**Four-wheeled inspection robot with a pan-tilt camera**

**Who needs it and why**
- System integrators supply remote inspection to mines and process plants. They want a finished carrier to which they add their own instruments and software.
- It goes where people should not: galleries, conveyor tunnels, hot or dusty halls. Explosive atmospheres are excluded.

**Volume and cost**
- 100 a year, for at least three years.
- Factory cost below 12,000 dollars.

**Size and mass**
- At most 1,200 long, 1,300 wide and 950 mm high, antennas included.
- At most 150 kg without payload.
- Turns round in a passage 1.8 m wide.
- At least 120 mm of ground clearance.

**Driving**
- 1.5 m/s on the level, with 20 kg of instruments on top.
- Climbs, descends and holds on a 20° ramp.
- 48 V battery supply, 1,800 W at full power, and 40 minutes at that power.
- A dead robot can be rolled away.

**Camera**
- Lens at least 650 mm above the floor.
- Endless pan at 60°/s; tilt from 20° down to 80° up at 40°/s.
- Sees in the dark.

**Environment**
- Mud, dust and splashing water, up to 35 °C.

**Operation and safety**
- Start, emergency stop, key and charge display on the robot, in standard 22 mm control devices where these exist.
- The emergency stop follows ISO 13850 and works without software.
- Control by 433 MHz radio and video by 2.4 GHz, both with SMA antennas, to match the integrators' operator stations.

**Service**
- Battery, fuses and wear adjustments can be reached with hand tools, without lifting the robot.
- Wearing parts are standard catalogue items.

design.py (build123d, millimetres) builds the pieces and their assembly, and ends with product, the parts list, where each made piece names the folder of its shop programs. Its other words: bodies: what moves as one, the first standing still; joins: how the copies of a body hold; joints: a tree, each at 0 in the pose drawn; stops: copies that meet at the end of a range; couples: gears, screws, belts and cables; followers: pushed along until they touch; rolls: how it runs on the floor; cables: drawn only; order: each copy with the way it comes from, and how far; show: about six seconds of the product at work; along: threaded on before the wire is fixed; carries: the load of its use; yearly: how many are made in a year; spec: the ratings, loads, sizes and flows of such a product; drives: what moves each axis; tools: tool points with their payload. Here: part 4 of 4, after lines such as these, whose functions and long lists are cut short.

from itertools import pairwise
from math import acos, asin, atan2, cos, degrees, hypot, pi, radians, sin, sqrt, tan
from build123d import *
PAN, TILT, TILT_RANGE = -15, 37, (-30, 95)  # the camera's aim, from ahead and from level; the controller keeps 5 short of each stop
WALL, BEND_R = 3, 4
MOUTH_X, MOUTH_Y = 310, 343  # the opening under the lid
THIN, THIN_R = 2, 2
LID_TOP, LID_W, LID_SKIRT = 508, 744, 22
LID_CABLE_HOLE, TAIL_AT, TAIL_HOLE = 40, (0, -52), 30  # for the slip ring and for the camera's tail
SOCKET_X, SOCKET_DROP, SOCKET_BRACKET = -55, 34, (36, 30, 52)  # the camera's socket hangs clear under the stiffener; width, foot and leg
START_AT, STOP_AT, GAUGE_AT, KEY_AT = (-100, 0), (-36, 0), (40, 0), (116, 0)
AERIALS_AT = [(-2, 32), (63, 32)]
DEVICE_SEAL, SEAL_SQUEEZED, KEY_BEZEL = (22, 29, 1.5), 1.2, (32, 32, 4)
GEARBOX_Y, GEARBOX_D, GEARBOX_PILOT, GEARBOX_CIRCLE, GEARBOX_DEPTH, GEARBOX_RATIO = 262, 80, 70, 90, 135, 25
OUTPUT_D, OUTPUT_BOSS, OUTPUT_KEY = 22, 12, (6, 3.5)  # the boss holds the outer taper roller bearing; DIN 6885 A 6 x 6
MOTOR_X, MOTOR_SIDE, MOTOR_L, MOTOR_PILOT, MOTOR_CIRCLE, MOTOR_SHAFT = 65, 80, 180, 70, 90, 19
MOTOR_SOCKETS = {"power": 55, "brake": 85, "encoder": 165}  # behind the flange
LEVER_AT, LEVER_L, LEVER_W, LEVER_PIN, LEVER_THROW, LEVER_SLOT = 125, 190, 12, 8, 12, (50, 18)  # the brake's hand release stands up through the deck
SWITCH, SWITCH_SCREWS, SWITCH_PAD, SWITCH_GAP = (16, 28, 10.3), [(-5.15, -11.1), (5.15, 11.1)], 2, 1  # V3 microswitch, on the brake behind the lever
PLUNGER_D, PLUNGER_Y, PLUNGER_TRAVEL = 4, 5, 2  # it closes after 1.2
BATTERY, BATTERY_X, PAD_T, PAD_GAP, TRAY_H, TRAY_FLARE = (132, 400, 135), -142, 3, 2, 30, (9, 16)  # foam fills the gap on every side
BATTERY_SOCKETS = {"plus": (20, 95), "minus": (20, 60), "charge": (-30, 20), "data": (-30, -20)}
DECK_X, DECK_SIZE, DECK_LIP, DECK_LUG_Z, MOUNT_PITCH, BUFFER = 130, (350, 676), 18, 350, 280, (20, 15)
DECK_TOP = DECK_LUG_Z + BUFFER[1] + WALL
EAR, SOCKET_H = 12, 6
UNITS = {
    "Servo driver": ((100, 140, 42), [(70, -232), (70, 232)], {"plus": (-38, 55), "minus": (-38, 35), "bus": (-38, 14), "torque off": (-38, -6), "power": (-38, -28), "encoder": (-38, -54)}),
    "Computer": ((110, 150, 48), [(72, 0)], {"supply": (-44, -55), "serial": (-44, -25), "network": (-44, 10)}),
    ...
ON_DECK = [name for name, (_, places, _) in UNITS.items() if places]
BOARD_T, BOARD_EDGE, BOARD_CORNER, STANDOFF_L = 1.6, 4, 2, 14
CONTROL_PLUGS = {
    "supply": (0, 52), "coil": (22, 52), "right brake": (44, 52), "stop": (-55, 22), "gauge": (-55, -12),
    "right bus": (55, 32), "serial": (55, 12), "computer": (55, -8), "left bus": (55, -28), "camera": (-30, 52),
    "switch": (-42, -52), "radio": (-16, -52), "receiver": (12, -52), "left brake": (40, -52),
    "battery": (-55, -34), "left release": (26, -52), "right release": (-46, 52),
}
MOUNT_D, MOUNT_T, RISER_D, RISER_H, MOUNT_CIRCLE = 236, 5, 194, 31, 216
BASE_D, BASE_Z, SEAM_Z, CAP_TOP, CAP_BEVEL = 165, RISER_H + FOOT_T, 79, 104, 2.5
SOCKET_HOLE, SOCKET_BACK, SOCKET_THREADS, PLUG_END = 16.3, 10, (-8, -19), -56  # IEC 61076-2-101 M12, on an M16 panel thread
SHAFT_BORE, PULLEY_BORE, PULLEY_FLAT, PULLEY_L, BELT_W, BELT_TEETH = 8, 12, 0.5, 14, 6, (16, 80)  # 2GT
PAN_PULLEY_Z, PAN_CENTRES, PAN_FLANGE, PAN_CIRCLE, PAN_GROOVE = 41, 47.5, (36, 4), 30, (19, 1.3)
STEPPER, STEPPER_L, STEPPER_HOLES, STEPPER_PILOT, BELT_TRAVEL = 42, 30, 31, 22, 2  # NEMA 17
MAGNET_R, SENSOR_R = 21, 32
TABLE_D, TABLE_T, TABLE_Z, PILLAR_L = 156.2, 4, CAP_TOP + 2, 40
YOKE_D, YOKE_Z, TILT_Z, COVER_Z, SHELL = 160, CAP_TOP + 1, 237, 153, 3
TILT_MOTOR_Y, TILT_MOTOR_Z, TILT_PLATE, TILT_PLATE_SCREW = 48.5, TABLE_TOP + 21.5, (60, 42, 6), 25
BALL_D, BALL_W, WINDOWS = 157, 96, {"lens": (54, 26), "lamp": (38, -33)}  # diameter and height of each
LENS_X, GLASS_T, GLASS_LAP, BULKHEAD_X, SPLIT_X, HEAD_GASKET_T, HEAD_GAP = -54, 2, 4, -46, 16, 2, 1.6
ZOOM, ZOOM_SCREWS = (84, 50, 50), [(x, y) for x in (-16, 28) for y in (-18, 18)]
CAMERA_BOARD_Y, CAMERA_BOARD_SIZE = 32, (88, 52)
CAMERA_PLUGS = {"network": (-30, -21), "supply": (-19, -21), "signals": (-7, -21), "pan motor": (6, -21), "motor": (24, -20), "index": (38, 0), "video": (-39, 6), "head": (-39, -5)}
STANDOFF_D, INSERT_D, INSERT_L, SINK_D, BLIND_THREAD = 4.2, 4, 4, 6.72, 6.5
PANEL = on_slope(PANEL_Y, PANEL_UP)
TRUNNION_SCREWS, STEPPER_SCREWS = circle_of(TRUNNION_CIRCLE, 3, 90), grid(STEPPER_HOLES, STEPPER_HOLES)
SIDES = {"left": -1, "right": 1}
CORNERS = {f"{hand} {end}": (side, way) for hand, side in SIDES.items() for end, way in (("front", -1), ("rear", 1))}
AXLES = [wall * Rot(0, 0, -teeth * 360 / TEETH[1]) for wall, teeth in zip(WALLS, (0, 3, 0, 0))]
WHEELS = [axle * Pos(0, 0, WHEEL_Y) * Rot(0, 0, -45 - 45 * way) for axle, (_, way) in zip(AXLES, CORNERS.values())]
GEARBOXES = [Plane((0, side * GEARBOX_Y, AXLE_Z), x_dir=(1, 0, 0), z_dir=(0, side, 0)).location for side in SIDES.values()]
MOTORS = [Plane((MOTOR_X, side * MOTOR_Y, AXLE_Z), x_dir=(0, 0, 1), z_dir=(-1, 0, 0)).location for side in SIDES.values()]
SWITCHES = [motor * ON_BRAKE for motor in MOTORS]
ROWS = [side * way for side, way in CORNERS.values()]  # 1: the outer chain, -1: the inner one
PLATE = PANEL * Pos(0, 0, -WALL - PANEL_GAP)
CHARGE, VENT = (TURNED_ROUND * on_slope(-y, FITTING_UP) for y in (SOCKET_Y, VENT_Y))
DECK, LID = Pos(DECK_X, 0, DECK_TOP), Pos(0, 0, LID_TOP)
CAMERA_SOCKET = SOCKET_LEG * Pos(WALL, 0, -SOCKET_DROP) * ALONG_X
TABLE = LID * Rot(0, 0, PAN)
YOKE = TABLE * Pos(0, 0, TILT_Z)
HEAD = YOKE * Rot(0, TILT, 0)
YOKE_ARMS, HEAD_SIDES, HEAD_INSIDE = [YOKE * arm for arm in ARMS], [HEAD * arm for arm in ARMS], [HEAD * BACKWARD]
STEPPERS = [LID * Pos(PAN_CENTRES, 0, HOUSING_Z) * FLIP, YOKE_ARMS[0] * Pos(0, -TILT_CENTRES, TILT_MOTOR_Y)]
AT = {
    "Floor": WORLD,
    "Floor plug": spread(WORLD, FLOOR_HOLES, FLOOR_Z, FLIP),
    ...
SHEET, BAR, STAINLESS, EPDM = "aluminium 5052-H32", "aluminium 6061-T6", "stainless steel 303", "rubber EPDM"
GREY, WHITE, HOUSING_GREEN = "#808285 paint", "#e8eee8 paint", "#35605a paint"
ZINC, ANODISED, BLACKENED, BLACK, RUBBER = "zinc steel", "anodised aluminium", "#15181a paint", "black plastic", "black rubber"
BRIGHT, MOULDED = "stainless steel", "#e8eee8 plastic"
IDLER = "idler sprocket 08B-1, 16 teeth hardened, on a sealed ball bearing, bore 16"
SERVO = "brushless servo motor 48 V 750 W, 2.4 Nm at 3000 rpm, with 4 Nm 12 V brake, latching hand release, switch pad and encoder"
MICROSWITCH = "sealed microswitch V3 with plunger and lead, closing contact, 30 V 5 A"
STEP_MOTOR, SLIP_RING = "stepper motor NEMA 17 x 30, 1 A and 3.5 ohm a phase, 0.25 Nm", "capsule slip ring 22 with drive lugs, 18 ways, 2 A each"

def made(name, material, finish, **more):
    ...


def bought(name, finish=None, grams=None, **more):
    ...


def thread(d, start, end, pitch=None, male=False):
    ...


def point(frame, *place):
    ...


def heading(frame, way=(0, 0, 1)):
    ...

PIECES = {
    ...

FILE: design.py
    "Brake lever": bought(SERVO, ZINC, 130),
    "Release switch": bought(MICROSWITCH, BLACK, 14),
    "Release plunger": bought(MICROSWITCH, "#c0282e plastic", 0.1),
    "Switch screw": bought("ISO4762 M3x16", BRIGHT),
    "Motor screw": bought("ISO4762 M6x20", ZINC),
    "Drive key": bought("parallel key DIN 6885 A 6 x 6 x 28", "steel"),
    "Drive sprocket": bought("double simplex sprocket 08B-1, 15 teeth hardened, bore 22 keyed", "blackened steel", 380, threads=[thread(6, (22, 0, 0), (OUTPUT_D / 2 + 2.8, 0, 0))]),
    "Drive set screw": bought("ISO4026 M6x8"),
    "Chain": bought("roller chain 08B-1, 70 links with joining link", "blackened steel", 620),
    "Chain slipper": made("Chain slipper", BAR, "aluminium"),
    "Guide rail": bought("flat chain guide rail 25 x 10, PE-UHMW, sold by the metre", "white plastic", 6),
    "Guide screw": bought("ISO4762 M3x10", BRIGHT),
    "Slipper nut": bought("CLINCH M4"),
    "Slipper washer": bought("ISO7089 M4"),
    "Slipper screw": bought("ISO4762 M4x40", BRIGHT),
    "Idler post": made("Idler post", "steel C45", ZINC),
    "Short idler post": made("Short idler post", "steel C45", ZINC),
    "Idler sprocket": bought(IDLER, "blackened steel", 150),
    "Idler ring": bought(IDLER, "steel", 30),
    "Idler circlip": bought("circlip DIN 471 16 x 1", "blackened steel", flexible=True),
    "Idler washer": bought("thick washer DIN 7349 13 x 30 x 6", ZINC),
    "Idler screw": bought("ISO4017 M12x25"),
    "Chain guard": made("Chain guard", SHEET, "aluminium"),
    "Guard screw": bought("ISO7380 M6x12", BRIGHT),
    "Battery pad": made("Battery pad", "foam", "black foam"),
    "End pad": bought("EPDM foam tape 19 x 3, self-adhesive", "black foam", 1, material="foam"),
    "Battery": bought("lithium battery pack 48 V 30 Ah, 50 A rated, 100 A peak, with BMS protection, thermistor, isolated CAN port and two handles", "#24508f plastic", 11000),
    "Battery strap": made("Battery strap", "mild steel S235", ZINC),
    "Strap liner": bought("EPDM foam tape 25 x 3, self-adhesive", "black foam", 3, material="foam"),
    "Strap screw": bought("ISO7380 M6x12", BRIGHT),
    "Rubber mount": bought("vibration mount 20 x 15, M6 male-female", "black paint", 18, threads=[thread(6, (0, 0, 0), (0, 0, -10), male=True), thread(6, (0, 0, BUFFER[1]), (0, 0, BUFFER[1] - 8))]),
    "Deck": made("Deck", SHEET, "aluminium"),
    "Deck screw": bought("ISO7380 M6x10", BRIGHT),
    "Grommet": bought("open grommet for a 40 hole", RUBBER, 5, material="rubber"),
    "Deck nut": bought("CLINCH M4"),
    "Unit screw": bought("ISO7380 M4x10", BRIGHT),
    "Servo driver": bought("servo driver 48 V, 25 A rated, 50 A peak, CAN, safe torque off", "black paint", 600),
    "Computer": bought("fanless computer 12 V 15 W", "aluminium", 850),
    "Fuse holder": bought("fuse holder with 60 A 80 V fuse", BLACK, 110),
    "Small fuse": bought("fuse holder with 10 A 80 V fuse", BLACK, 20),
    "Contactor": bought("contactor 48 V 100 A with mirror contact, coil 12 V 4 W", BLACK, 350),
    "Bus bar": bought("covered bus bar, 5 studs, 100 A", BLACK, 130),
    "Precharge resistor": bought("aluminium-clad resistor 100 ohm 50 W", "brass", 35),
    "Safety relay": bought("safety relay 12 V 2 W, two channels, monitored reset, three contacts 60 V 6 A", "#e0b820 plastic", 190),
    "Shunt regulator": bought("shunt regulator 48 V 20 A, set to 55 V", "black paint", 180),
    "Braking resistor": bought("aluminium-clad braking resistor 3.3 ohm 500 W, with thermal cut-out", "aluminium", 1000),
    "Resistor screw": bought("ISO7380 M4x10", BRIGHT),
    "Converter": bought("DC converter 48 V to 12 V 10 A, fused", "aluminium", 300),
    "Network switch": bought("Ethernet switch 12 V 2 W", "#2c4a6e paint", 180),
    "Video radio": bought("video radio 2.4 GHz, 12 V 6 W", "black paint", 120),
    "Control receiver": bought("control receiver 433 MHz, 12 V 1 W", BLACK, 35),
    "Deck standoff": bought("STANDOFF M3x14"),
    "Control board": made("Control board", "FR4", "green plastic"),
    "Control board screw": bought("ISO4762 M3x6", BRIGHT),
    "Mount nut": bought("CLINCH M6"),
    "Lid grommet": bought("open grommet for a 40 hole in 4 sheet", RUBBER, 5, material="rubber"),
    "Tail grommet": bought("open grommet for a 30 hole in 4 sheet", RUBBER, 4, material="rubber"),
    "Camera mount": made("Camera mount", BAR, BLACKENED),
    "Mount O-ring": bought("ORING 8x2"),
    "Mount gasket": made("Mount gasket", "foam", "black foam"),
    "Mount screw": bought("ISO7380 M6x16", BRIGHT),
    "Foot plate": made("Foot plate", SHEET, BLACKENED),
    "Foot grommet": bought("open grommet for a 16 hole", RUBBER, 1, material="rubber"),
    "Foot screw": bought("ISO7380 M5x12", BRIGHT),
    "Cup pin": bought("ISO2338 3x8"),
    "Camera socket": bought("M12 panel connector, rear mounting, 12 poles, 1.5 A each", "chrome", 18,
                            threads=[thread(16, (0, 0, 0), (0, 0, SOCKET_THREADS[0]), 1.5, male=True), thread(12, *[(0, 0, z) for z in SOCKET_THREADS], 1, male=True)]),
    "Socket nut": bought("panel nut M16 x 1.5", "chrome", 3, threads=[thread(16, (0, 0, 0), (0, 0, 3), 1.5)]),
    "Camera plug": bought("M12 cable plug, 12 poles, keyed", BLACK, 25, threads=[thread(12, (0, 0, SOCKET_THREADS[1] + 8), (0, 0, SOCKET_THREADS[1]), 1)]),
    "Base cup": made("Base cup", BAR, WHITE),
    "Base cap": made("Base cap", BAR, WHITE),
    "Base O-ring": bought("ORING 153x2"),
    "Tie screw": bought("ISO4762 M4x65", BRIGHT),
    "Slip ring": bought(SLIP_RING, BLACK, 25),
    "Slip ring rotor": bought(SLIP_RING, BLACK, 8),
    "Slip ring screw": bought("ISO4762 M3x6", BRIGHT),
    "Pan seal": bought("shaft seal 24 x 30 x 4 NBR", RUBBER, 2),
    "Pan housing": made("Pan housing", BAR, ANODISED),
    "Housing screw": bought("ISO10642 M3x12", BRIGHT),  # A2-70, like all screws whose heads lie in the wet gap between cap and turntable
    "Pan bearing": bought("BEARING 6804"),
    "Pan bearing ring": bought("BEARING 6804"),
    "Bearing spacer": made("Bearing spacer", BAR, "aluminium"),
    "Inner spacer": made("Inner spacer", BAR, "aluminium"),
    "Wave spring": bought("bearing preload wave spring for a 32 bore, 0.4 thick, 3.8 high when free, 90 N at 2", "blackened steel", 1, flexible=True),
    "Pan motor plate": made("Pan motor plate", SHEET, "aluminium"),
    "Pan plate screw": bought("ISO4762 M3x8", BRIGHT),
    "Pan shaft": made("Pan shaft", STAINLESS, BRIGHT),
    "Pan circlip": bought("circlip DIN 471 20 x 1.2", "blackened steel", flexible=True),
    "Pan shaft screw": bought("ISO4762 M3x8", BRIGHT),
    "Stepper": bought(STEP_MOTOR, "black paint", 165, threads=[thread(3, (x, y, 0), (x, y, -5)) for x, y in STEPPER_SCREWS]),
    "Stepper rotor": bought(STEP_MOTOR, "steel", 45),
    "Pan motor screw": bought("ISO4762 M3x6", BRIGHT),
    "Tilt motor screw": bought("ISO4762 M3x10", BRIGHT),
    "Small pulley": bought("timing pulley 2GT, 16 teeth, bore 5", "aluminium", 4, threads=[thread(3, (6.5, 0, PULLEY_L - 3), (2.5, 0, PULLEY_L - 3))]),
    "Large pulley": bought("timing pulley 2GT, 80 teeth, bore 12", "aluminium", 45, threads=[thread(3, (10, 0, PULLEY_L - 3), (6, 0, PULLEY_L - 3))]),
    "Small pulley screw": bought("ISO4026 M3x4"),
    "Large pulley screw": bought("ISO4026 M3x4"),
    "Index magnet": bought("MAGNET 6x3"),
    "Index sensor": bought("Hall index sensor 3.3 V", BLACK, 2),
    "Sensor screw": bought("ISO7380 M3x6", BRIGHT),
    "Pan belt": bought("timing belt 2GT 200 x 6", RUBBER, 2, material="rubber"),
    "Tilt belt": bought("timing belt 2GT 320 x 6", RUBBER, 3, material="rubber"),
    "Tensioner hub": made("Tensioner hub", STAINLESS, BRIGHT),
    "Tensioner roller": bought("BEARING 6801"),
    "Tensioner ring": bought("BEARING 6801"),
    "Tensioner screw": bought("ISO4762 M3x16", BRIGHT),
    "Turntable": made("Turntable", SHEET, "aluminium"),
    "Turntable screw": bought("ISO10642 M3x8", BRIGHT),
    "Table gasket": made("Table gasket", "foam", "black foam"),
    "Tilt motor plate": made("Tilt motor plate", BAR, "aluminium"),
    "Tilt plate screw": bought("ISO10642 M3x10", BRIGHT),
    "Table standoff": bought("blind self-clinching standoff M3 x 14, stainless", BRIGHT, threads=[thread(3, (0, 0, STANDOFF_L), (0, 0, STANDOFF_L - BLIND_THREAD))]),
    "Camera board": made("Camera board", "FR4", "green plastic"),
    "Camera board screw": bought("ISO4762 M3x6", BRIGHT),
    "Yoke": made("Yoke", "ASA", MOULDED, inside=BLACKENED),
    "Yoke insert": bought("INSERT M3x4"),
    "Stop pin": bought("ISO2338 5x12", BRIGHT),
    "Pillar": bought("hexagon spacer M3 x 40, female-female", "brass", 7, threads=[thread(3, (0, 0, 0), (0, 0, 8)), thread(3, (0, 0, PILLAR_L), (0, 0, PILLAR_L - 8))]),
    "Yoke screw": bought("ISO4762 M3x8", BRIGHT),
    "Cover seal": bought("silicone foam tape 3 x 2, self-adhesive", "#b4b8b4 foam", 1, material="foam"),
    "Side cover": made("Side cover", "ASA", MOULDED),
    "Cover screw": bought("ISO4762 M3x8", BRIGHT),
    "Tilt carrier": made("Tilt carrier", BAR, ANODISED),
    "Tilt seal": bought("shaft seal 18 x 24 x 3 NBR", RUBBER, 1),
    "Tilt bearing": bought("BEARING 6902"),
    "Tilt bearing ring": bought("BEARING 6902"),
    "Carrier screw": bought("ISO4762 M3x6", BRIGHT),
    "Drive trunnion": made("Drive trunnion", STAINLESS, BRIGHT),
    "Cable trunnion": made("Cable trunnion", STAINLESS, BRIGHT),
    "Trunnion screw": bought("ISO7380 M3x6", BRIGHT),
    "Tilt circlip": bought("circlip DIN 471 15 x 1", "blackened steel", flexible=True),
    "Head": made("Head", "ASA", MOULDED),
    "Head insert": bought("INSERT M3x4"),
    "Lens glass": bought("coated glass disc 52 x 2", "#7f8688 glass", 11, material="glass"),
    "Lamp glass": bought("infrared-pass glass disc 36 x 2", "#2e3230 glass", 5, material="glass"),
    "Lamp": bought("infrared LED lamp module 12 V 2 W", "black paint", 35),
    "Lens hood": made("Lens hood", "foam", "black foam"),
    "Lamp hood": made("Lamp hood", "foam", "black foam"),
    "Cradle": made("Cradle", SHEET, "aluminium"),
    "Zoom block": bought("zoom camera block 20x, Ethernet, 12 V 4 W", "black paint", 240, threads=[thread(3, (x, y, 0), (x, y, 6)) for x, y in ZOOM_SCREWS]),
    "Zoom screw": bought("ISO4762 M3x6", BRIGHT),
    "Desiccant": bought("silica gel sachet, self-adhesive", "white plastic", 5),
    "Bulkhead screw": bought("ISO4762 M3x6", BRIGHT),
    "Head gasket": made("Head gasket", EPDM, RUBBER),
    "Head back": made("Head back", "ASA", MOULDED),
    "Back screw": bought("ISO4762 M3x8", BRIGHT),
}


def every(*names):
    return [f"{name}-{k + 1}" for name in names for k in range(len(AT[name]))]


def share(k, of, *names):
    """The copies that belong to the k-th of so many corners, sides or axes."""
    return [copy for name in names for copy in every(name)[k * len(AT[name]) // of:(k + 1) * len(AT[name]) // of]]


def joined(copies, hosts, how):
    """Each copy to its host; the copies are shared out evenly among the hosts."""
    return [[copy, hosts[k * len(hosts) // len(copies)], how] for k, copy in enumerate(copies)]


# ---------------------------------------------------------------- Bodies, joints and joins
ON_AXLE = ["Axle", "Flange bearing ring", "Pillow block ring", "Ring set screw", "V-ring", "Sprocket sleeve", "Sprocket key", "Wheel sprocket", "Sprocket set screw", "Hub key", "Hub",
           "Axle washer", "Axle nut", "Wheel stud", "Wheel nut", "Rim", "Tyre", "Valve"]
ON_ROTOR, ON_PULLEY = ["Stepper rotor", "Small pulley", "Small pulley screw"], ["Large pulley", "Large pulley screw", "Index magnet"]
BODIES = {
    "frame": ["Floor-1"],
    **{f"{corner} wheel": share(k, 4, *ON_AXLE) for k, corner in enumerate(CORNERS)},
    **{f"{hand} drive": share(k, 2, "Gearbox output", "Drive key", "Drive sprocket", "Drive set screw") for k, hand in enumerate(SIDES)},
    **{f"{hand} rotor": share(k, 2, "Drive rotor", "Gearbox input") for k, hand in enumerate(SIDES)},
    **{f"{corner} idler": share(k, 4, "Idler sprocket") for k, corner in enumerate(CORNERS)},
    **{f"{hand} brake release": share(k, 2, "Brake lever") for k, hand in enumerate(SIDES)},
    **{f"{hand} plunger": share(k, 2, "Release plunger") for k, hand in enumerate(SIDES)},
    "yoke": every("Yoke", "Pan shaft", "Pan bearing ring", "Inner spacer", "Pan circlip", "Pan shaft screw", "Slip ring rotor", "Turntable", "Turntable screw", "Tilt motor plate",
                  "Tilt plate screw", "Tilt motor screw", "Tilt belt", "Table standoff", "Camera board", "Camera board screw", "Yoke insert", "Pillar", "Side cover", "Cover screw",
                  "Yoke screw", "Table gasket", "Stop pin", "Cover seal", "Tensioner hub", "Tensioner ring", "Tensioner screw", "Tilt carrier", "Tilt seal", "Tilt bearing", "Carrier screw")
    + share(0, 2, *ON_PULLEY) + share(1, 2, "Stepper", "Index sensor", "Sensor screw"),
    "head": every("Head", "Head insert", "Head back", "Head gasket", "Back screw", "Lens glass", "Lamp glass", "Lamp", "Cradle", "Zoom block", "Zoom screw", "Desiccant", "Bulkhead screw",
                  "Lens hood", "Lamp hood", "Drive trunnion", "Cable trunnion", "Trunnion screw", "Tilt bearing ring", "Tilt circlip") + share(1, 2, *ON_PULLEY),
    "pan rotor": share(0, 2, *ON_ROTOR),
    "tilt rotor": share(1, 2, *ON_ROTOR),
    "tilt idler": every("Tensioner roller"),
}


def hinge(name, on, frame, axis, moves=None, **more):
    return {"name": name, "type": "hinge", "on": on, "moves": moves or name, "at": list(frame.position), "axis": axis, **more}


TILT_AXIS = heading(YOKE, (0, 1, 0))
JOINTS = [
    *[hinge(f"{corner} wheel", "frame", wheel, [0, 1, 0]) for corner, wheel in zip(CORNERS, WHEELS)],
    *[hinge(f"{hand} drive", "frame", gearbox, [0, 1, 0]) for hand, gearbox in zip(SIDES, GEARBOXES)],
    *[hinge(f"{hand} rotor", "frame", motor, [1, 0, 0]) for hand, motor in zip(SIDES, MOTORS)],
    *[hinge(f"{corner} idler", "frame", idler, [0, 1, 0]) for corner, idler in zip(CORNERS, AT["Idler sprocket"])],
    *[hinge(f"{hand} brake release", "frame", AT["Brake lever"][k], [0, -1, 0], range=[0, LEVER_THROW], holds_by=share(k, 2, "Brake lever", "Drive motor")) for k, hand in enumerate(SIDES)],
    *[{"name": f"{hand} plunger", "type": "slide", "on": "frame", "moves": f"{hand} plunger", "at": list(plunger.position), "axis": [-1, 0, 0], "range": [0, PLUNGER_TRAVEL]}
      for hand, plunger in zip(SIDES, AT["Release plunger"])],
    hinge("pan", "frame", LID * Pos(0, 0, CAP_TOP), [0, 0, 1], "yoke"),
    hinge("pan rotor", "frame", STEPPERS[0], [0, 0, 1]),
    hinge("tilt", "yoke", YOKE, TILT_AXIS, "head", range=[end - TILT for end in TILT_RANGE]),
    hinge("tilt rotor", "yoke", STEPPERS[1], TILT_AXIS),
    hinge("tilt idler", "yoke", AT["Tensioner roller"][0], TILT_AXIS),
]
STOPS = [{"joint": "tilt", "at": end - TILT, "between": ["Head-1", "Stop pin-1"]} for end in TILT_RANGE]
FOLLOWERS = [{"joint": f"{hand} plunger", "between": share(k, 2, "Release plunger", "Brake lever"), "toward": 1} for k, hand in enumerate(SIDES)]
COUPLES = [
    *[couple for k, hand in enumerate(SIDES) for couple in (
        {"follows": f"{hand} drive", "drive": f"{hand} front wheel", "between": [f"Drive sprocket-{k + 1}", f"Wheel sprocket-{2 * k + 1}"], "belt": f"Chain-{2 * k + 1}"},
        {"follows": f"{hand} rear wheel", "drive": f"{hand} drive", "between": [f"Wheel sprocket-{2 * k + 2}", f"Drive sprocket-{k + 1}"], "belt": f"Chain-{2 * k + 2}"},
        {"follows": f"{hand} rotor", "drive": f"{hand} drive", "ratio": GEARBOX_RATIO * SIDES[hand], "between": share(k, 2, "Gearbox input", "Gearbox output"), "unit": True})],
    {"follows": "pan rotor", "drive": "pan", "between": ["Small pulley-1", "Large pulley-1"], "belt": "Pan belt-1"},
    {"follows": "tilt rotor", "drive": "tilt", "between": ["Small pulley-2", "Large pulley-2"], "belt": "Tilt belt-1"},
    {"follows": "tilt idler", "drive": "tilt", "between": ["Tensioner roller-1", "Large pulley-2"], "belt": "Tilt belt-1", "crossed": True},
    *[{"follows": f"{corner} idler", "drive": f"{corner} wheel", "between": share(k, 4, "Idler sprocket", "Wheel sprocket"), "belt": f"Chain-{k + 1}", "crossed": True}
      for k, corner in enumerate(CORNERS)],
]
# Pan and tilt give 0.25 Nm x 80 / 16 at 1 A rms a phase, their rated torque at 0.8 A, and hold 0.5 Nm at 0.4 A.
# A side gives 2.4 Nm x 25 x 29 / 15 x 0.87 = 101 Nm at 62 rpm. Its two wheels share that, and the whole is listed at the front one
AXIS_DRIVES = [
    *[{"joint": f"{hand} front wheel", "by": share(k, 2, "Drive motor", "Drive rotor"), "rated": 100, "peak": 200, "speed": 360, "brake": True} for k, hand in enumerate(SIDES)],
    {"joint": "pan", "by": ["Stepper-1", "Stepper rotor-1"], "rated": 1.0, "peak": 1.2, "speed": 60, "brake": False},
    {"joint": "tilt", "by": ["Stepper-2", "Stepper rotor-2"], "rated": 1.0, "peak": 1.2, "speed": 40, "brake": False},
]
# Screws without a lock nut have threadlocker, or a nylon patch at the mouldings, which it would crack; those through the outer skin and the turntable have sealant under the head.
JOINS = [
    # TIG seams, ground flush outside
    *joined(every("Panel end", "Far end", "Side", "Cross member", "Motor rib", "Battery tray"), ["Floor-1"], "weld"),
    *[[across, side, "weld"] for across in every("Panel end", "Far end", "Cross member", "Motor rib") for side in every("Side")],
    *joined(every("Doubler"), every("Side"), "weld"),
    *joined(every("Lug"), every("Side"), "weld"),
    *joined(every("Lid stiffener", "Lid hook", "Lid rail"), ["Lid-1"], "weld"),
    *joined(every("Lid rail", "Socket bracket"), ["Lid stiffener-1"], "weld"),
    # Clinch nuts and standoffs lock in the sheet by cold flow, and the knurled inserts are melted in; they stand as pressed
    *joined(every("Lug nut"), every("Lug"), "press"),
    *joined(every("Strap nut"), ["Cross member-1", "Motor rib-1"], "press"),
    *[join for pieces, host in (
        (["Cup pin"], "Foot plate"), (["Lid nut"], "Far end"), (["Mount nut"], "Lid stiffener"), (["Plate nut"], "Control plate"), (["Deck nut", "Deck standoff"], "Deck"),
        (["Axle seal"], "Seal carrier"), (["Pan seal"], "Base cap"), (["Pan bearing ring"], "Pan shaft"), (["Table standoff"], "Turntable"),
        (["Yoke insert"], "Yoke"), (["Head insert"], "Head"), (["Tilt seal"], "Tilt carrier"), (["Tilt bearing"], "Tilt carrier"), (["Tensioner ring"], "Tensioner hub"),
    ) for join in joined(every(*pieces), every(host), "press")],
    *joined(every("Resistor nut"), ["Cross member-2"], "press"),
    *joined(every("Slipper nut"), every("Cross member"), "press"),
    *joined(every("V-ring"), every("Axle"), "press"),
    # Bedded in silicone sealant
    *joined(every("Lens glass", "Lamp glass"), ["Head-1"], "glue"),
    *[[carrier, f"Side-{k // 2 + 1}", "glue"] for k, carrier in enumerate(every("Seal carrier"))],
    ["Base cup-1", "Foot plate-1", "glue"],
    ["Battery gauge-1", "Control plate-1", "glue"],
    ["Pan shaft-1", "Turntable-1", "glue"],
    *joined(every("Drive trunnion", "Cable trunnion"), ["Head-1"], "glue"),
    *joined(every("Tilt carrier"), ["Yoke-1"], "glue"),
    # Bonded, or self-adhesive
    ["Pan bearing-1", "Pan housing-1", "glue"],
    ["Lens hood-1", "Zoom block-1", "glue"],
    ["Lamp hood-1", "Lamp-1", "glue"],
    *joined(every("Index magnet"), every("Large pulley"), "glue"),
    *[["Lid gasket-1", rim, "glue"] for rim in every("Panel end", "Far end", "Side")],
    *joined(every("Cover seal"), ["Yoke-1"], "glue"),
    *joined(every("Mount gasket"), ["Camera mount-1"], "glue"),
    *joined(every("Battery pad", "End pad"), ["Battery tray-1"], "glue"),
    *joined(every("Strap liner"), every("Battery strap"), "glue"),
    ["Table gasket-1", "Turntable-1", "glue"],
    ["Stop pin-1", "Yoke-1", "glue"],
    ["Desiccant-1", "Zoom block-1", "glue"],
    ["Stop label-1", "Control plate-1", "glue"],
    ["Head gasket-1", "Head-1", "glue"],
    ["Battery gauge-1", "Control plate-1", "snap"],
]


# ---------------------------------------------------------------- Order of assembly
UP, DOWN, SLOPE_OUT, REAR_OUT = Vector(0, 0, 1), Vector(0, 0, -1), Vector(heading(PANEL)), Vector(heading(CHARGE))
CLEAR_OF_TUB = UP * 400


def put(copies, way=None, travel=40):
    copies = [copies] if isinstance(copies, str) else copies
    return {"put": copies} if way is None else {"put": copies, "from": list(Vector(way)), "travel": travel}


def led(copies, *moves):
    return {**put(copies), "path": [list(Vector(move)) for move in moves]}


def looped(copies):
    # A chain is closed by its joining link, and an endless belt is slipped on slack; both stand as wound
    return {**put(copies), "in_place": "wound"}


def group(name, *steps):
    return {"group": name, "steps": list(steps)}


def fitted(copies, travel=40, way=(0, 0, 1)):
    """Steps for screws, nuts and rings that each come along their own axis."""
    ways = {}
    for copy in copies:
        name, _, number = copy.rpartition("-")
        ways.setdefault(tuple(round(v, 4) + 0.0 for v in heading(AT[name][int(number) - 1], way)), []).append(copy)
    return [put(alike, way, travel) for way, alike in ways.items()]

def tub_steps():
    yield put("Floor-1")
    for k in range(2):
        yield group(f"cross member {k + 1}", put(f"Cross member-{k + 1}"), *fitted(every("Resistor nut") if k else share(0, 2, "Strap nut")), *fitted(share(k, 2, "Slipper nut"), 15))
    yield group("rib", put("Motor rib-1"), *fitted(share(1, 2, "Strap nut")), put(every("Nut plate"), DOWN), *fitted(every("Nut plate screw")))
    yield put("Battery tray-1", UP, 60)
    yield put(["@cross member 1", "@cross member 2", "@rib"], UP, 80)
    for k, (hand, side) in enumerate(SIDES.items()):
        inward = (0, -side, 0)
        yield group(f"{hand} side", put(f"Side-{k + 1}"), put(share(k, 2, "Doubler", "Lug"), inward, 60), *fitted(share(k, 2, "Lug nut"), 15))
        yield put(f"@{hand} side", (0, side, 0), 80)
    yield put("Panel end-1", (-1, 0, 0), 250)
    yield group("far end", put("Far end-1"), *fitted(every("Lid nut")))
    yield put("@far end", (1, 0, 0), 250)


def axle_steps(k, side, way):
    out, own = Vector(0, side, 0), lambda *names: share(k, 4, *names)
    inboard = Vector(-way * 130, 0, 0)
    yield group(f"seal {k + 1}", put(own("Seal carrier")), put(own("Axle seal"), -out))
    yield put(f"@seal {k + 1}", out)
    for j, unit in enumerate(("Flange bearing", "Pillow block")):
        yield group(f"{unit.lower()} {k + 1}", put(own(unit, f"{unit} ring")), *fitted(share(2 * k + j, 8, "Ring set screw")))
    yield led(f"@flange bearing {k + 1}", out * -60, inboard, CLEAR_OF_TUB)
    yield led(own("Bearing nut"), out * -45, inboard, CLEAR_OF_TUB)
    yield put(own("Bearing bolt"), out, 60)
    yield led(own("Sprocket sleeve"), out * -20, inboard, CLEAR_OF_TUB)  # one hand holds sleeve and sprocket against the bearing, the other brings the axle
    yield led(own("Wheel sprocket"), inboard, CLEAR_OF_TUB)
    yield put(own("Axle"), out, 200)
    yield led(own("Sprocket key"), out * -31, Vector(heading(AXLES[k], (30, 0, 0))), inboard, CLEAR_OF_TUB)
    yield led(own("Shim"), out * -60, UP * 60, inboard, CLEAR_OF_TUB)
    yield led(f"@pillow block {k + 1}", out * -60, UP * 60, inboard, CLEAR_OF_TUB)
    yield put(own("Pillow washer"), DOWN, 60)
    yield put(own("Pillow bolt"), DOWN, 80)
    yield put(own("Floor plug"), DOWN)
    yield led(own("Sprocket set screw"), Vector(heading(AXLES[k], (70, 0, 0))), out * -40, inboard, CLEAR_OF_TUB)


def slipper_steps():
    for k, way in enumerate((1, -1)):
        inboard = Vector(way, 0, 0)
        for j in (2 * k, 2 * k + 1):
            yield group(f"slipper {j + 1}", put(f"Chain slipper-{j + 1}"), put(f"Guide rail-{j + 1}", UP), put(share(j, 4, "Guide screw"), UP))
        yield led([f"@slipper {2 * k + 1}", f"@slipper {2 * k + 2}"], inboard * 80, CLEAR_OF_TUB)
        yield led(share(k, 2, "Slipper washer"), inboard * 50, CLEAR_OF_TUB)
        yield led(share(k, 2, "Slipper screw"), inboard * 50, CLEAR_OF_TUB)


def drive_steps(k, side):
    out, own = Vector(0, side, 0), lambda *names: share(k, 2, *names)
    for j in (2 * k, 2 * k + 1):
        post = own("Idler post" if ROWS[j] > 0 else "Short idler post")
        yield group(f"idler {j + 1}", put(post), put(share(j, 4, "Idler sprocket", "Idler ring"), out), put(share(j, 4, "Idler circlip"), out))
    yield group(
        f"drive {k + 1}", put(own("Gearbox", "Gearbox output", "Gearbox input")), put(own("Drive motor", "Drive rotor", "Brake lever"), (1, 0, 0), 60), *fitted(own("Motor screw"), 200),
        put(own("Release switch", "Release plunger"), UP), *fitted(own("Switch screw")),
        put(own("Motor bracket"), out, 140), *fitted(own("Gearbox screw"), 70), put(own("Drive key"), UP, 60), put(own("Drive sprocket"), out, 50), *fitted(own("Drive set screw"), 50),
        put([f"@idler {2 * k + 1}", f"@idler {2 * k + 2}"], out, 60), *fitted(own("Idler washer"), 20), *fitted(own("Idler screw"), 40))
    yield led(f"@drive {k + 1}", UP * 2, out * -20, CLEAR_OF_TUB)
    yield put(own("Bracket screw"), UP, 400)
    yield looped(own("Chain"))
    yield led(own("Chain guard"), out * -50, CLEAR_OF_TUB)
    yield put(own("Guard screw"), UP, 250)


def wheel_steps(k, side):
    out, own = Vector(0, side, 0), lambda *names: share(k, 4, *names)
    yield put(own("V-ring"), out, 170)
    yield from fitted(own("Hub key"), 30, (1, 0, 0))
    yield group(f"hub {k + 1}", put(own("Hub")), *fitted(own("Wheel stud"), 60))
    for copies in ([f"@hub {k + 1}"], own("Axle washer"), own("Axle nut"), own("Rim", "Tyre", "Valve"), own("Wheel nut")):
        yield put(copies, out, 200)


def electrics_steps():
    yield group(
        "panel", put("Control plate-1"), *fitted(every("Plate nut", "Key seal", "Stop label") + every("Device seal")[:2]), put(every("Start button", "Start lens"), SLOPE_OUT, 60), put(every("Stop switch", "Stop mushroom"), SLOPE_OUT, 70),
        put(every("Key switch", "Key cap", "Cap strap"), SLOPE_OUT, 70), put("Battery gauge-1", SLOPE_OUT, 60), *fitted(every("Panel nut")[:3], 60),
        put(every("Aerial socket"), -SLOPE_OUT, 70), put(every("Aerial nut"), SLOPE_OUT, 50), put("Panel gasket-1", SLOPE_OUT, 60), put(every("Panel spacer"), SLOPE_OUT, 60))
    yield led("@panel", SLOPE_OUT * -45, (200, 0, 0), CLEAR_OF_TUB)
    yield from fitted(every("Panel screw"))
    yield from fitted(every("Device seal")[2:])
    yield put(every("Charge socket", "Vent"), REAR_OUT, 50)
    yield led(every("Panel nut")[3:], REAR_OUT * -35, (-150, 0, 0), CLEAR_OF_TUB)
    yield led("Braking resistor-1", UP * 150, (-40, 0, 0), CLEAR_OF_TUB)
    yield put(every("Resistor screw"), UP, 400)
    yield put(every("Rubber mount"), UP, 400)
    yield group(
        "deck", put("Deck-1"), put(every("Deck nut", "Deck standoff"), DOWN), put(every("Grommet"), UP), put(every(*ON_DECK), UP, 80), put(every("Unit screw"), UP, 80),
        put("Control board-1", UP, 80), put(every("Control board screw"), UP, 80))
    yield put("@deck", UP, 200)
    yield put(every("Deck screw"), UP, 200)
    for k in (1, 2):
        yield group(f"strap {k}", put(f"Battery strap-{k}"), put(f"Strap liner-{k}", DOWN, 150))
    for copies in (every("Battery pad", "End pad"), every("Battery"), ["@strap 1", "@strap 2"], every("Strap screw")):
        yield put(copies, UP, 400)


def camera_steps():
    left, back = Vector(heading(YOKE_ARMS[0])), Vector(heading(HEAD_INSIDE[0]))
    yield group("optics", put("Zoom block-1"), put("Cradle-1", heading(HEAD, (0, 0, -1))), *fitted(every("Zoom screw", "Desiccant", "Lens hood")))
    yield group("lamp", put("Lamp-1"), *fitted(every("Lamp hood")))
    yield group(
        "head", put("Head-1"), *fitted(every("Head insert"), 120), *fitted(every("Lens glass", "Lamp glass")), put("@lamp", back, 100), *fitted(share(1, 2, "Bulkhead screw"), 100),
        put("@optics", back, 100), *fitted(share(0, 2, "Bulkhead screw"), 110), put("Head gasket-1", back), put("Head back-1", back, 60), *fitted(every("Back screw"), 60))
    yield group(
        "tilt motor", put(share(1, 2, "Stepper", "Stepper rotor")), put("Tilt motor plate-1", left), *fitted(every("Tilt motor screw")), put("Small pulley-2", left),
        *fitted(["Small pulley screw-2"]))
    yield group(
        "turntable", put("Turntable-1"), put(every("Table standoff"), DOWN), put("Pan shaft-1", UP, 90), *fitted(every("Pan shaft screw")), put("@tilt motor", UP),
        *fitted(every("Tilt plate screw"), 80), put(every("Pillar"), UP), *fitted(every("Turntable screw"), 80), put("Camera board-1", UP), *fitted(every("Camera board screw")),
        put("Table gasket-1", UP, 60))
    yield group("tensioner", put("Tensioner hub-1"), put(every("Tensioner roller", "Tensioner ring"), left, 20))
    for k, out in enumerate((left, -left)):
        yield group(f"carrier {k + 1}", put(f"Tilt carrier-{k + 1}"), put(f"Tilt seal-{k + 1}", -out, 20), put(share(k, 2, "Tilt bearing", "Tilt bearing ring"), out, 20))
    yield group(
        "yoke", put("Yoke-1"), *fitted(every("Yoke insert")), put(every("Cover seal"), UP, 170), put("@head", UP, 170), *fitted(every("Stop pin")),
        *fitted(every("Drive trunnion", "Cable trunnion"), 50), *fitted(every("Trunnion screw"), 50),
        put("@carrier 1", left), put("@carrier 2", -left), *fitted(every("Carrier screw")), *fitted(every("Tilt circlip")), put("Index sensor-2", left), *fitted(["Sensor screw-2"]),
        group("tilt pulley", put("Large pulley-2"), put("Index magnet-2", -left, 20)), put("@tilt pulley", left), *fitted(["Large pulley screw-2"], 90))
    yield group(
        "pan motor", put("Pan motor plate-1"), put(share(0, 2, "Stepper", "Stepper rotor"), UP), *fitted(every("Pan motor screw")), put("Small pulley-1", DOWN),
        *fitted(["Small pulley screw-1"]), put("Index sensor-1", DOWN), *fitted(["Sensor screw-1"]))
    yield group(  # an open can: the ring's leads for pan motor and index sensor are drawn up through the grommet
        "base", put("Foot plate-1"), put(every("Foot grommet", "Cup pin"), UP), put(every("Slip ring", "Slip ring rotor"), DOWN), *fitted(every("Slip ring screw")), put("Base cup-1", UP))
    yield group("pan pulley", put("Large pulley-1"), put("Index magnet-1", UP, 20))
    yield group(
        "camera", put("Base cap-1"), put("Base O-ring-1", DOWN), put("Pan seal-1", UP), put("Pan housing-1", DOWN), *fitted(every("Housing screw")),
        put("@turntable", UP, 90),  # a sleeve then presses each bearing onto the shaft by its inner ring
        put(share(1, 2, "Pan bearing", "Pan bearing ring"), DOWN, 70), put("Inner spacer-1", DOWN, 60), put("Wave spring-1", DOWN, 60), put("Bearing spacer-1", DOWN, 60),
        put(share(0, 2, "Pan bearing", "Pan bearing ring"), DOWN),
        put("Pan circlip-1", DOWN), put("@pan motor", DOWN, 70), *fitted(every("Pan plate screw")), put("@pan pulley", DOWN),
        *fitted(["Large pulley screw-1"], 12), looped("Pan belt-1"),
        put("@base", DOWN, 70),  # while it stands 70 off, motor and sensor are plugged and the rotor's leads go up the shaft; it then closes on the O-ring
        *fitted(every("Tie screw"), 90), put("@yoke", UP, 70), *fitted(every("Yoke screw"), 170),
        put("@tensioner", left), *fitted(every("Tensioner screw")), looped("Tilt belt-1"), put("Side cover-1", left), put("Side cover-2", -left), *fitted(every("Cover screw")))


def lid_steps():
    yield group(
        "lid", put("Lid-1"), put(every("Lid stiffener", "Lid hook"), DOWN), put(every("Lid rail", "Socket bracket"), DOWN, 60), *fitted(every("Mount nut")),
        put(["Lid grommet-1", "Tail grommet-1", "Mount gasket-1", *every("Mount O-ring")], UP), put("Camera mount-1", UP), *fitted(every("Mount screw")),
        put("Mount gasket-2", UP), put("@camera", UP, 60), *fitted(every("Foot screw"), 320),
        *fitted(every("Camera socket"), 25),  # on the camera's tail, it has come down through its grommet
        *fitted(every("Socket nut"), 25), *fitted(every("Camera plug"), 25, DOWN))
    yield put("Lid gasket-1", UP)
    yield led("@lid", REAR_OUT * 45, UP * 60)
    yield from fitted(every("Lid screw"))
    yield put(every("Rod aerial", "Blade aerial"), SLOPE_OUT)


ORDER = [
    *tub_steps(),
    *[step for k, (side, way) in enumerate(CORNERS.values()) for step in axle_steps(k, side, way)],
    *slipper_steps(),
    *[step for k, side in enumerate(SIDES.values()) for step in drive_steps(k, side)],
    *electrics_steps(),
    *[step for k, (side, _) in enumerate(CORNERS.values()) for step in wheel_steps(k, side)],
    *camera_steps(),
    *lid_steps(),
]


# ---------------------------------------------------------------- Cables
def run(corners, d, body="frame", frame=Pos()):
    """Straight runs between the corners, joined by bends of three and a half diameters."""
    corners = [Vector(point(frame, *corner)) for corner in corners]
    ways = [(b - a).normalized() for a, b in pairwise(corners)]
    stations = [(corners[0], ways[0])]
    for corner, (before, after) in zip(corners[1:], pairwise(ways)):
        reach = 3.5 * d * tan(radians(before.get_angle(after)) / 2)
        stations += [(corner - before * reach, before), (corner + after * reach, after)]
    return [[body, list(place), list(way)] for place, way in stations + [(corners[-1], ways[-1])]]


def cable(d, colour, corners, body="frame", frame=Pos()):
    return {"d": d, "finish": f"{colour} rubber", "through": run(corners, d, body, frame)}


def socket(name, which, copy=0):
    (_, _, height), _, sockets = UNITS[name]
    return Vector(point(AT[name][copy], *sockets[which], height + SOCKET_H))


def plug(which):
    return Vector(point(AT["Control board"][0], *CONTROL_PLUGS[which], BOARD_T))


def pole(which):
    return Vector(point(AT["Battery"][0], *BATTERY_SOCKETS[which], BATTERY[2] + SOCKET_H))


def level(place, height):
    return Vector(place.X, place.Y, DECK_TOP + height)


def over(d, colour, start, end, height, lead=()):
    """Up from a socket, along the deck at that height above it, and down into another socket."""
    top = level(lead[-1] if lead else start, height)
    square = min(abs(top.X - end.X), abs(top.Y - end.Y)) > 7.5 * d
    return cable(d, colour, [start, *lead, top, *[Vector(end.X, top.Y, top.Z)] * square, level(end, height), end])


def from_panel(d, colour, at, depth, end, height):
    """Along the left wall, so that the battery lifts out past it."""
    back, inside = (Vector(point(PLATE, *at, -depth - more)) for more in (0, 4 * d))
    front, wall = -MOUTH_X + 60, -MOUTH_Y + 18
    return cable(d, colour, [back, inside, *[(x, y, DECK_TOP + height) for x, y in ((front, inside.Y), (front, wall), (end.X, wall), (end.X, end.Y))], end])


def from_motor(d, colour, k, which, grommet, end, height):
    """Up through the front (0) or the rear (1) grommet over that motor."""
    start = Vector(point(MOTORS[k], MOTOR_SIDE / 2 + 12, 0, -MOTOR_SOCKETS[which]))
    hole = Vector(point(AT["Grommet"][2 * grommet + k], 2, 7 - 14 * k, 0))
    lead = [level(start, -50), level(hole, -50)] if abs(hole.X - start.X) > 5 * d else []
    return over(d, colour, start, end, height, lead)


def from_switch(k, side, end):
    """From a brake's release switch, up through the rear grommet."""
    start, hole = Vector(point(SWITCHES[k], 0, 0, SWITCH[2])), Vector(point(AT["Grommet"][2 + k], -8, -10 * side, 0))
    return over(3, "yellow", start, end, 80, [level(start, -50), level(hole, -50)])


def from_camera(d, colour, y, end):
    """From the camera's plug, with a service loop: the lid is raised by up to 300, and the plug unscrewed."""
    start, loop_x = Vector(point(CAMERA_SOCKET, 0, y, PLUG_END)), -MOUTH_X + 40
    return cable(d, colour, [start, *[(*corner, start.Z) for corner in ((loop_x, start.Y), (loop_x, end.Y), (end.X, end.Y))], end])


def camera_plug(which, height=None):
    x, y = CAMERA_PLUGS[which]
    return (x, y + CAMERA_BOARD_Y, height or TABLE_Z + STANDOFF_L + BOARD_T)


# 48 V, 38 A at full power: battery (50 A, 100 A peak) through the slow 60 A fuse and the contactor to the plus bar (10 mm2), then to each servo driver (6 mm2).
# 48 V, 3 A: through a 10 A fuse to the key switch, which feeds the converter and, through the safety relay and the resistor (30 W into a short), precharges the drivers.
# Charging, 8 A: socket through the other 10 A fuse to the battery's own charge port.
# 12 V, 10 A (6 A drawn): converter to control board, and from its fused outlets to computer, switch, radios, gauge, safety relay and camera.
# Stop: each of the button's two closed contacts is one channel of the safety relay. Its first contact feeds the contactor's coil and both brakes, its second both drivers'
# torque-off inputs, its third the precharge. It pulls in again only when the start button is pressed and let go while the contactor's mirror contact shows it open.
# Both brakes' release switches lie in series in that relay's own supply, on the control board: with a lever off, it drops and can't be reset, and the controller reports why.
# Battery: its BMS hangs on the CAN bus by an isolated port. It gives charge, volts, current, temperature and warnings to the controller, for gauge and computer, whether the contactor is in or not.
# Drive motors: phases and encoder to their servo driver, which hangs on the control board's CAN bus; brakes to the control board; computer to control board by RS-232.
# Camera: 12 V, CAN and Ethernet through its M12 plug and the slip ring to the camera board, which drives both steppers, reads both index sensors and feeds zoom block and lamp.
# It draws 0.8 A while it holds its aim, and 1.9 A with both axes at peak (steppers 2 x 8 W, zoom 4, lamp 2, logic 1): a 3 A fuse, two M12 poles and three ring ways each for plus and ground.
# The controller sets each stepper's current: 0.4 A to hold, 0.8 to run, 1 at peak. The drum then holds 2.6 W at rest (4 K) and 10 W at peak (17 K), when a driver is at 82 C on a day of 35.
# Ring and head leads end in JST SH and GH plugs, 7.5 at most across corners, which pass the 8 bores one after another.
# Heat leaves through the 2.4 m2 of aluminium skin: a patrol loses about 115 W inside (11 K), and full power empties the pack in 48 minutes, by when the tub is 21 K warmer.
# The leads are bundled and tied down at the deck's pairs of holes; they are drawn apart
CHARGE_BACK, CHARGE_INSIDE = (Vector(point(AT["Charge socket"][0], 0, 0, -depth)) for depth in (26, 130))
RESISTOR_LEAD, REAR_GROMMET = socket("Braking resistor", "lead"), Vector(point(AT["Grommet"][3], 6, -5, 0))
CABLES = [
    over(7, "red", pole("plus"), socket("Fuse holder", "in"), 75),
    over(7, "red", socket("Fuse holder", "out"), socket("Contactor", "in"), 95),
    over(7, "red", socket("Contactor", "out"), socket("Bus bar", 1), 95),
    over(7, "black", pole("minus"), socket("Bus bar", 0, 1), 65),
    *[over(5, colour, socket("Bus bar", 2 + k, bar), socket("Servo driver", which, k), 76 + 6 * bar)
      for k in range(2) for bar, (colour, which) in enumerate((("red", "plus"), ("black", "minus")))],
    *[over(4, colour, socket("Bus bar", 4, bar), socket("Shunt regulator", which), 100 + 6 * bar) for bar, (colour, which) in enumerate((("red", "plus"), ("black", "minus")))],
    over(6, "white", RESISTOR_LEAD, socket("Shunt regulator", "resistor"), 70, [level(RESISTOR_LEAD, -45), level(REAR_GROMMET, -45)]),
    *[lead for k, hand in enumerate(SIDES) for lead in (
        from_motor(9, "orange", k, "power", 0, socket("Servo driver", "power", k), 90),
        from_motor(5, "green", k, "encoder", 1, socket("Servo driver", "encoder", k), 70),
        from_motor(4, "black", k, "brake", 0, plug(f"{hand} brake"), 58),
        from_switch(k, SIDES[hand], plug(f"{hand} release")),
        over(4, "violet", plug(f"{hand} bus"), socket("Servo driver", "bus", k), 86),
        over(3, "yellow", socket("Safety relay", "torque off"), socket("Servo driver", "torque off", k), 96))],
    from_panel(4, "red", (KEY_AT[0] + 5, KEY_AT[1]), 38 - SEAL_SQUEEZED, socket("Small fuse", "out"), 90),
    over(4, "red", socket("Fuse holder", "out"), socket("Small fuse", "in"), 72),
    from_panel(4, "red", (KEY_AT[0] - 5, KEY_AT[1]), 38 - SEAL_SQUEEZED, socket("Converter", "plus"), 58),
    from_panel(3, "red", (KEY_AT[0], KEY_AT[1] + 5), 38 - SEAL_SQUEEZED, socket("Safety relay", "in"), 84),
    over(3, "red", socket("Safety relay", "out"), socket("Precharge resistor", "in"), 112),
    over(3, "red", socket("Precharge resistor", "out"), socket("Bus bar", 0), 108),
    over(4, "black", socket("Converter", "minus"), socket("Bus bar", 1, 1), 56),
    over(5, "yellow", socket("Converter", "out"), plug("supply"), 60),
    over(3, "yellow", plug("coil"), socket("Contactor", "coil"), 84),
    over(3, "grey", socket("Contactor", "mirror"), socket("Safety relay", "mirror"), 110),
    over(4, "yellow", plug("stop"), socket("Safety relay", "board"), 66),
    from_panel(5, "grey", STOP_AT, 46 - SEAL_SQUEEZED, socket("Safety relay", "stop"), 70),
    from_panel(4, "grey", START_AT, 32 - SEAL_SQUEEZED, socket("Safety relay", "start"), 78),
    from_panel(3, "grey", GAUGE_AT, 18, plug("gauge"), 36),
    over(4, "yellow", plug("computer"), socket("Computer", "supply"), 70),
    over(3, "grey", plug("serial"), socket("Computer", "serial"), 68),
    over(3, "yellow", plug("switch"), socket("Network switch", "supply"), 45),
    over(3, "yellow", plug("radio"), socket("Video radio", "supply"), 48),
    over(3, "grey", plug("receiver"), socket("Control receiver", "link"), 74),
    over(5, "blue", socket("Computer", "network"), socket("Network switch", 2), 94),
    over(5, "blue", socket("Video radio", "network"), socket("Network switch", 1), 62),
    from_panel(3, "black", AERIALS_AT[0], 14, socket("Control receiver", "aerial"), 64),
    from_panel(3, "black", AERIALS_AT[1], 14, socket("Video radio", "aerial"), 52),
    cable(5, "black", [CHARGE_BACK, CHARGE_INSIDE, level(CHARGE_INSIDE, 70), level(socket("Small fuse", "out", 1), 70), socket("Small fuse", "out", 1)]),
    over(5, "black", socket("Small fuse", "in", 1), pole("charge"), 80),
    over(4, "violet", pole("data"), plug("battery"), 44),
    from_camera(4, "black", 2.5, plug("camera")),
    from_camera(5, "blue", -2, socket("Network switch", 0)),
    # the slip ring's fixed leads: two into the base, long enough to be plugged while it stands open, and the tail through the lid to the camera's socket
    cable(3, "black", [(PAN_CENTRES, STEPPER / 2 + 6, 82), (PAN_CENTRES, 42, 82), (-51, 42, 82), (-51, 2, 62), (-51, 2, 14), (-11, 0, 14)], frame=LID),
    cable(2, "grey", [(-SENSOR_R - 4, 0, 54.5), (-54, 0, 54.5), (-54, -46, 62), (-46, -46, 46), (-46, -2, 46), (-46, -2, 20), (-11, 0, 20)], frame=LID),
    cable(5, "black", [(0, -11, 14), (*TAIL_AT, 14), (*TAIL_AT, -2 * THIN - SOCKET_DROP), (SOCKET_X + WALL + SOCKET_BACK, TAIL_AT[1], -2 * THIN - SOCKET_DROP)], frame=LID),
    # its turning side to the camera board, and the board to tilt motor, index sensor and head; the last two have a loop, and are plugged in before the yoke is set down
    cable(3, "black", [(0, 0, RISER_H + 17), (0, 0, 138), camera_plug("supply", 138), camera_plug("supply")], "yoke", TABLE),
    cable(3, "black", [camera_plug("motor"), camera_plug("motor", 136), (46, 8, 136), (46, -25.5, TILT_MOTOR_Z), (STEPPER / 2 + 6, -25.5, TILT_MOTOR_Z)], "yoke", TABLE),
    cable(2, "grey", [camera_plug("index"), camera_plug("index", 145), (64, 14, 145), (64, -24, 145), (44, -24, 145), (44, 0, 145), (26, 0, 145), (26, -36, 145), (26, -57.5, 164.5), (26, -57.5, 195),
                      (12, -58.5, TILT_Z - SENSOR_R), (4, -58.5, TILT_Z - SENSOR_R)], "yoke", TABLE),
    {"d": 3, "finish": "black rubber",
     "through": run([camera_plug("head"), camera_plug("head", 144), (-39, -24, 144), (-62, -24, 144), (-62, 20, 144), (-18, 48, 144), (0, 73, 144), (0, 73, TILT_Z), (0, 58, TILT_Z)], 3, "yoke", TABLE)
     + run([(0, 46, 0), (0, 29, 0), (58, 29, 0), (58, 8, 20), (40, 8, 20)], 3, "head", HEAD)},
    cable(3, "black", [(BULKHEAD_X + 24, 0, WINDOWS["lamp"][1]), (54, 0, WINDOWS["lamp"][1]), (54, -8, 12), (40, -8, 12)], "head", HEAD),
]

product = {
    "name": "Four-wheeled inspection robot with pan-tilt camera",
    "yearly": 100,  # at this number the moulded camera shells, tools included, cost little over half of what sintered nylon ones would
    "pieces": PIECES,
    "bodies": BODIES,
    "joins": JOINS,
    "joints": JOINTS,
    "stops": STOPS,
    "couples": COUPLES,
    "followers": FOLLOWERS,
    "drives": AXIS_DRIVES,
    "rolls": {"along": [-1, 0, 0], "wheels": [[f"{corner} wheel", f"Tyre-{k + 1}"] for k, corner in enumerate(CORNERS)]},
    "tools": [{"on": "Lid-1", "at": [200, 0, LID_TOP], "payload_kg": 20}],
    "carries": [{"on": ["Lid-1"], "newtons": 200}],
    "cables": CABLES,
    "order": ORDER,
    "show": [
        {"move": {"roll": 800, "tilt": -TILT}, "seconds": 1.8},
        {"move": {"pan": 100, "tilt": -55}, "seconds": 1.2},
        {"move": {"pan": -100, "tilt": 30}, "seconds": 1.8},
        {"move": {"roll": 0, "pan": 0, "tilt": 0}, "seconds": 1.8},
    ],
    "spec": {
        "size": [1080, 1150, 825],
        "grams": 120000,
        "volts": 48,
        "watts": 1800,
        "loads": [{"joint": drive["joint"], "newton_metres": drive["rated"]} for drive in AXIS_DRIVES[:2]],
    },
}
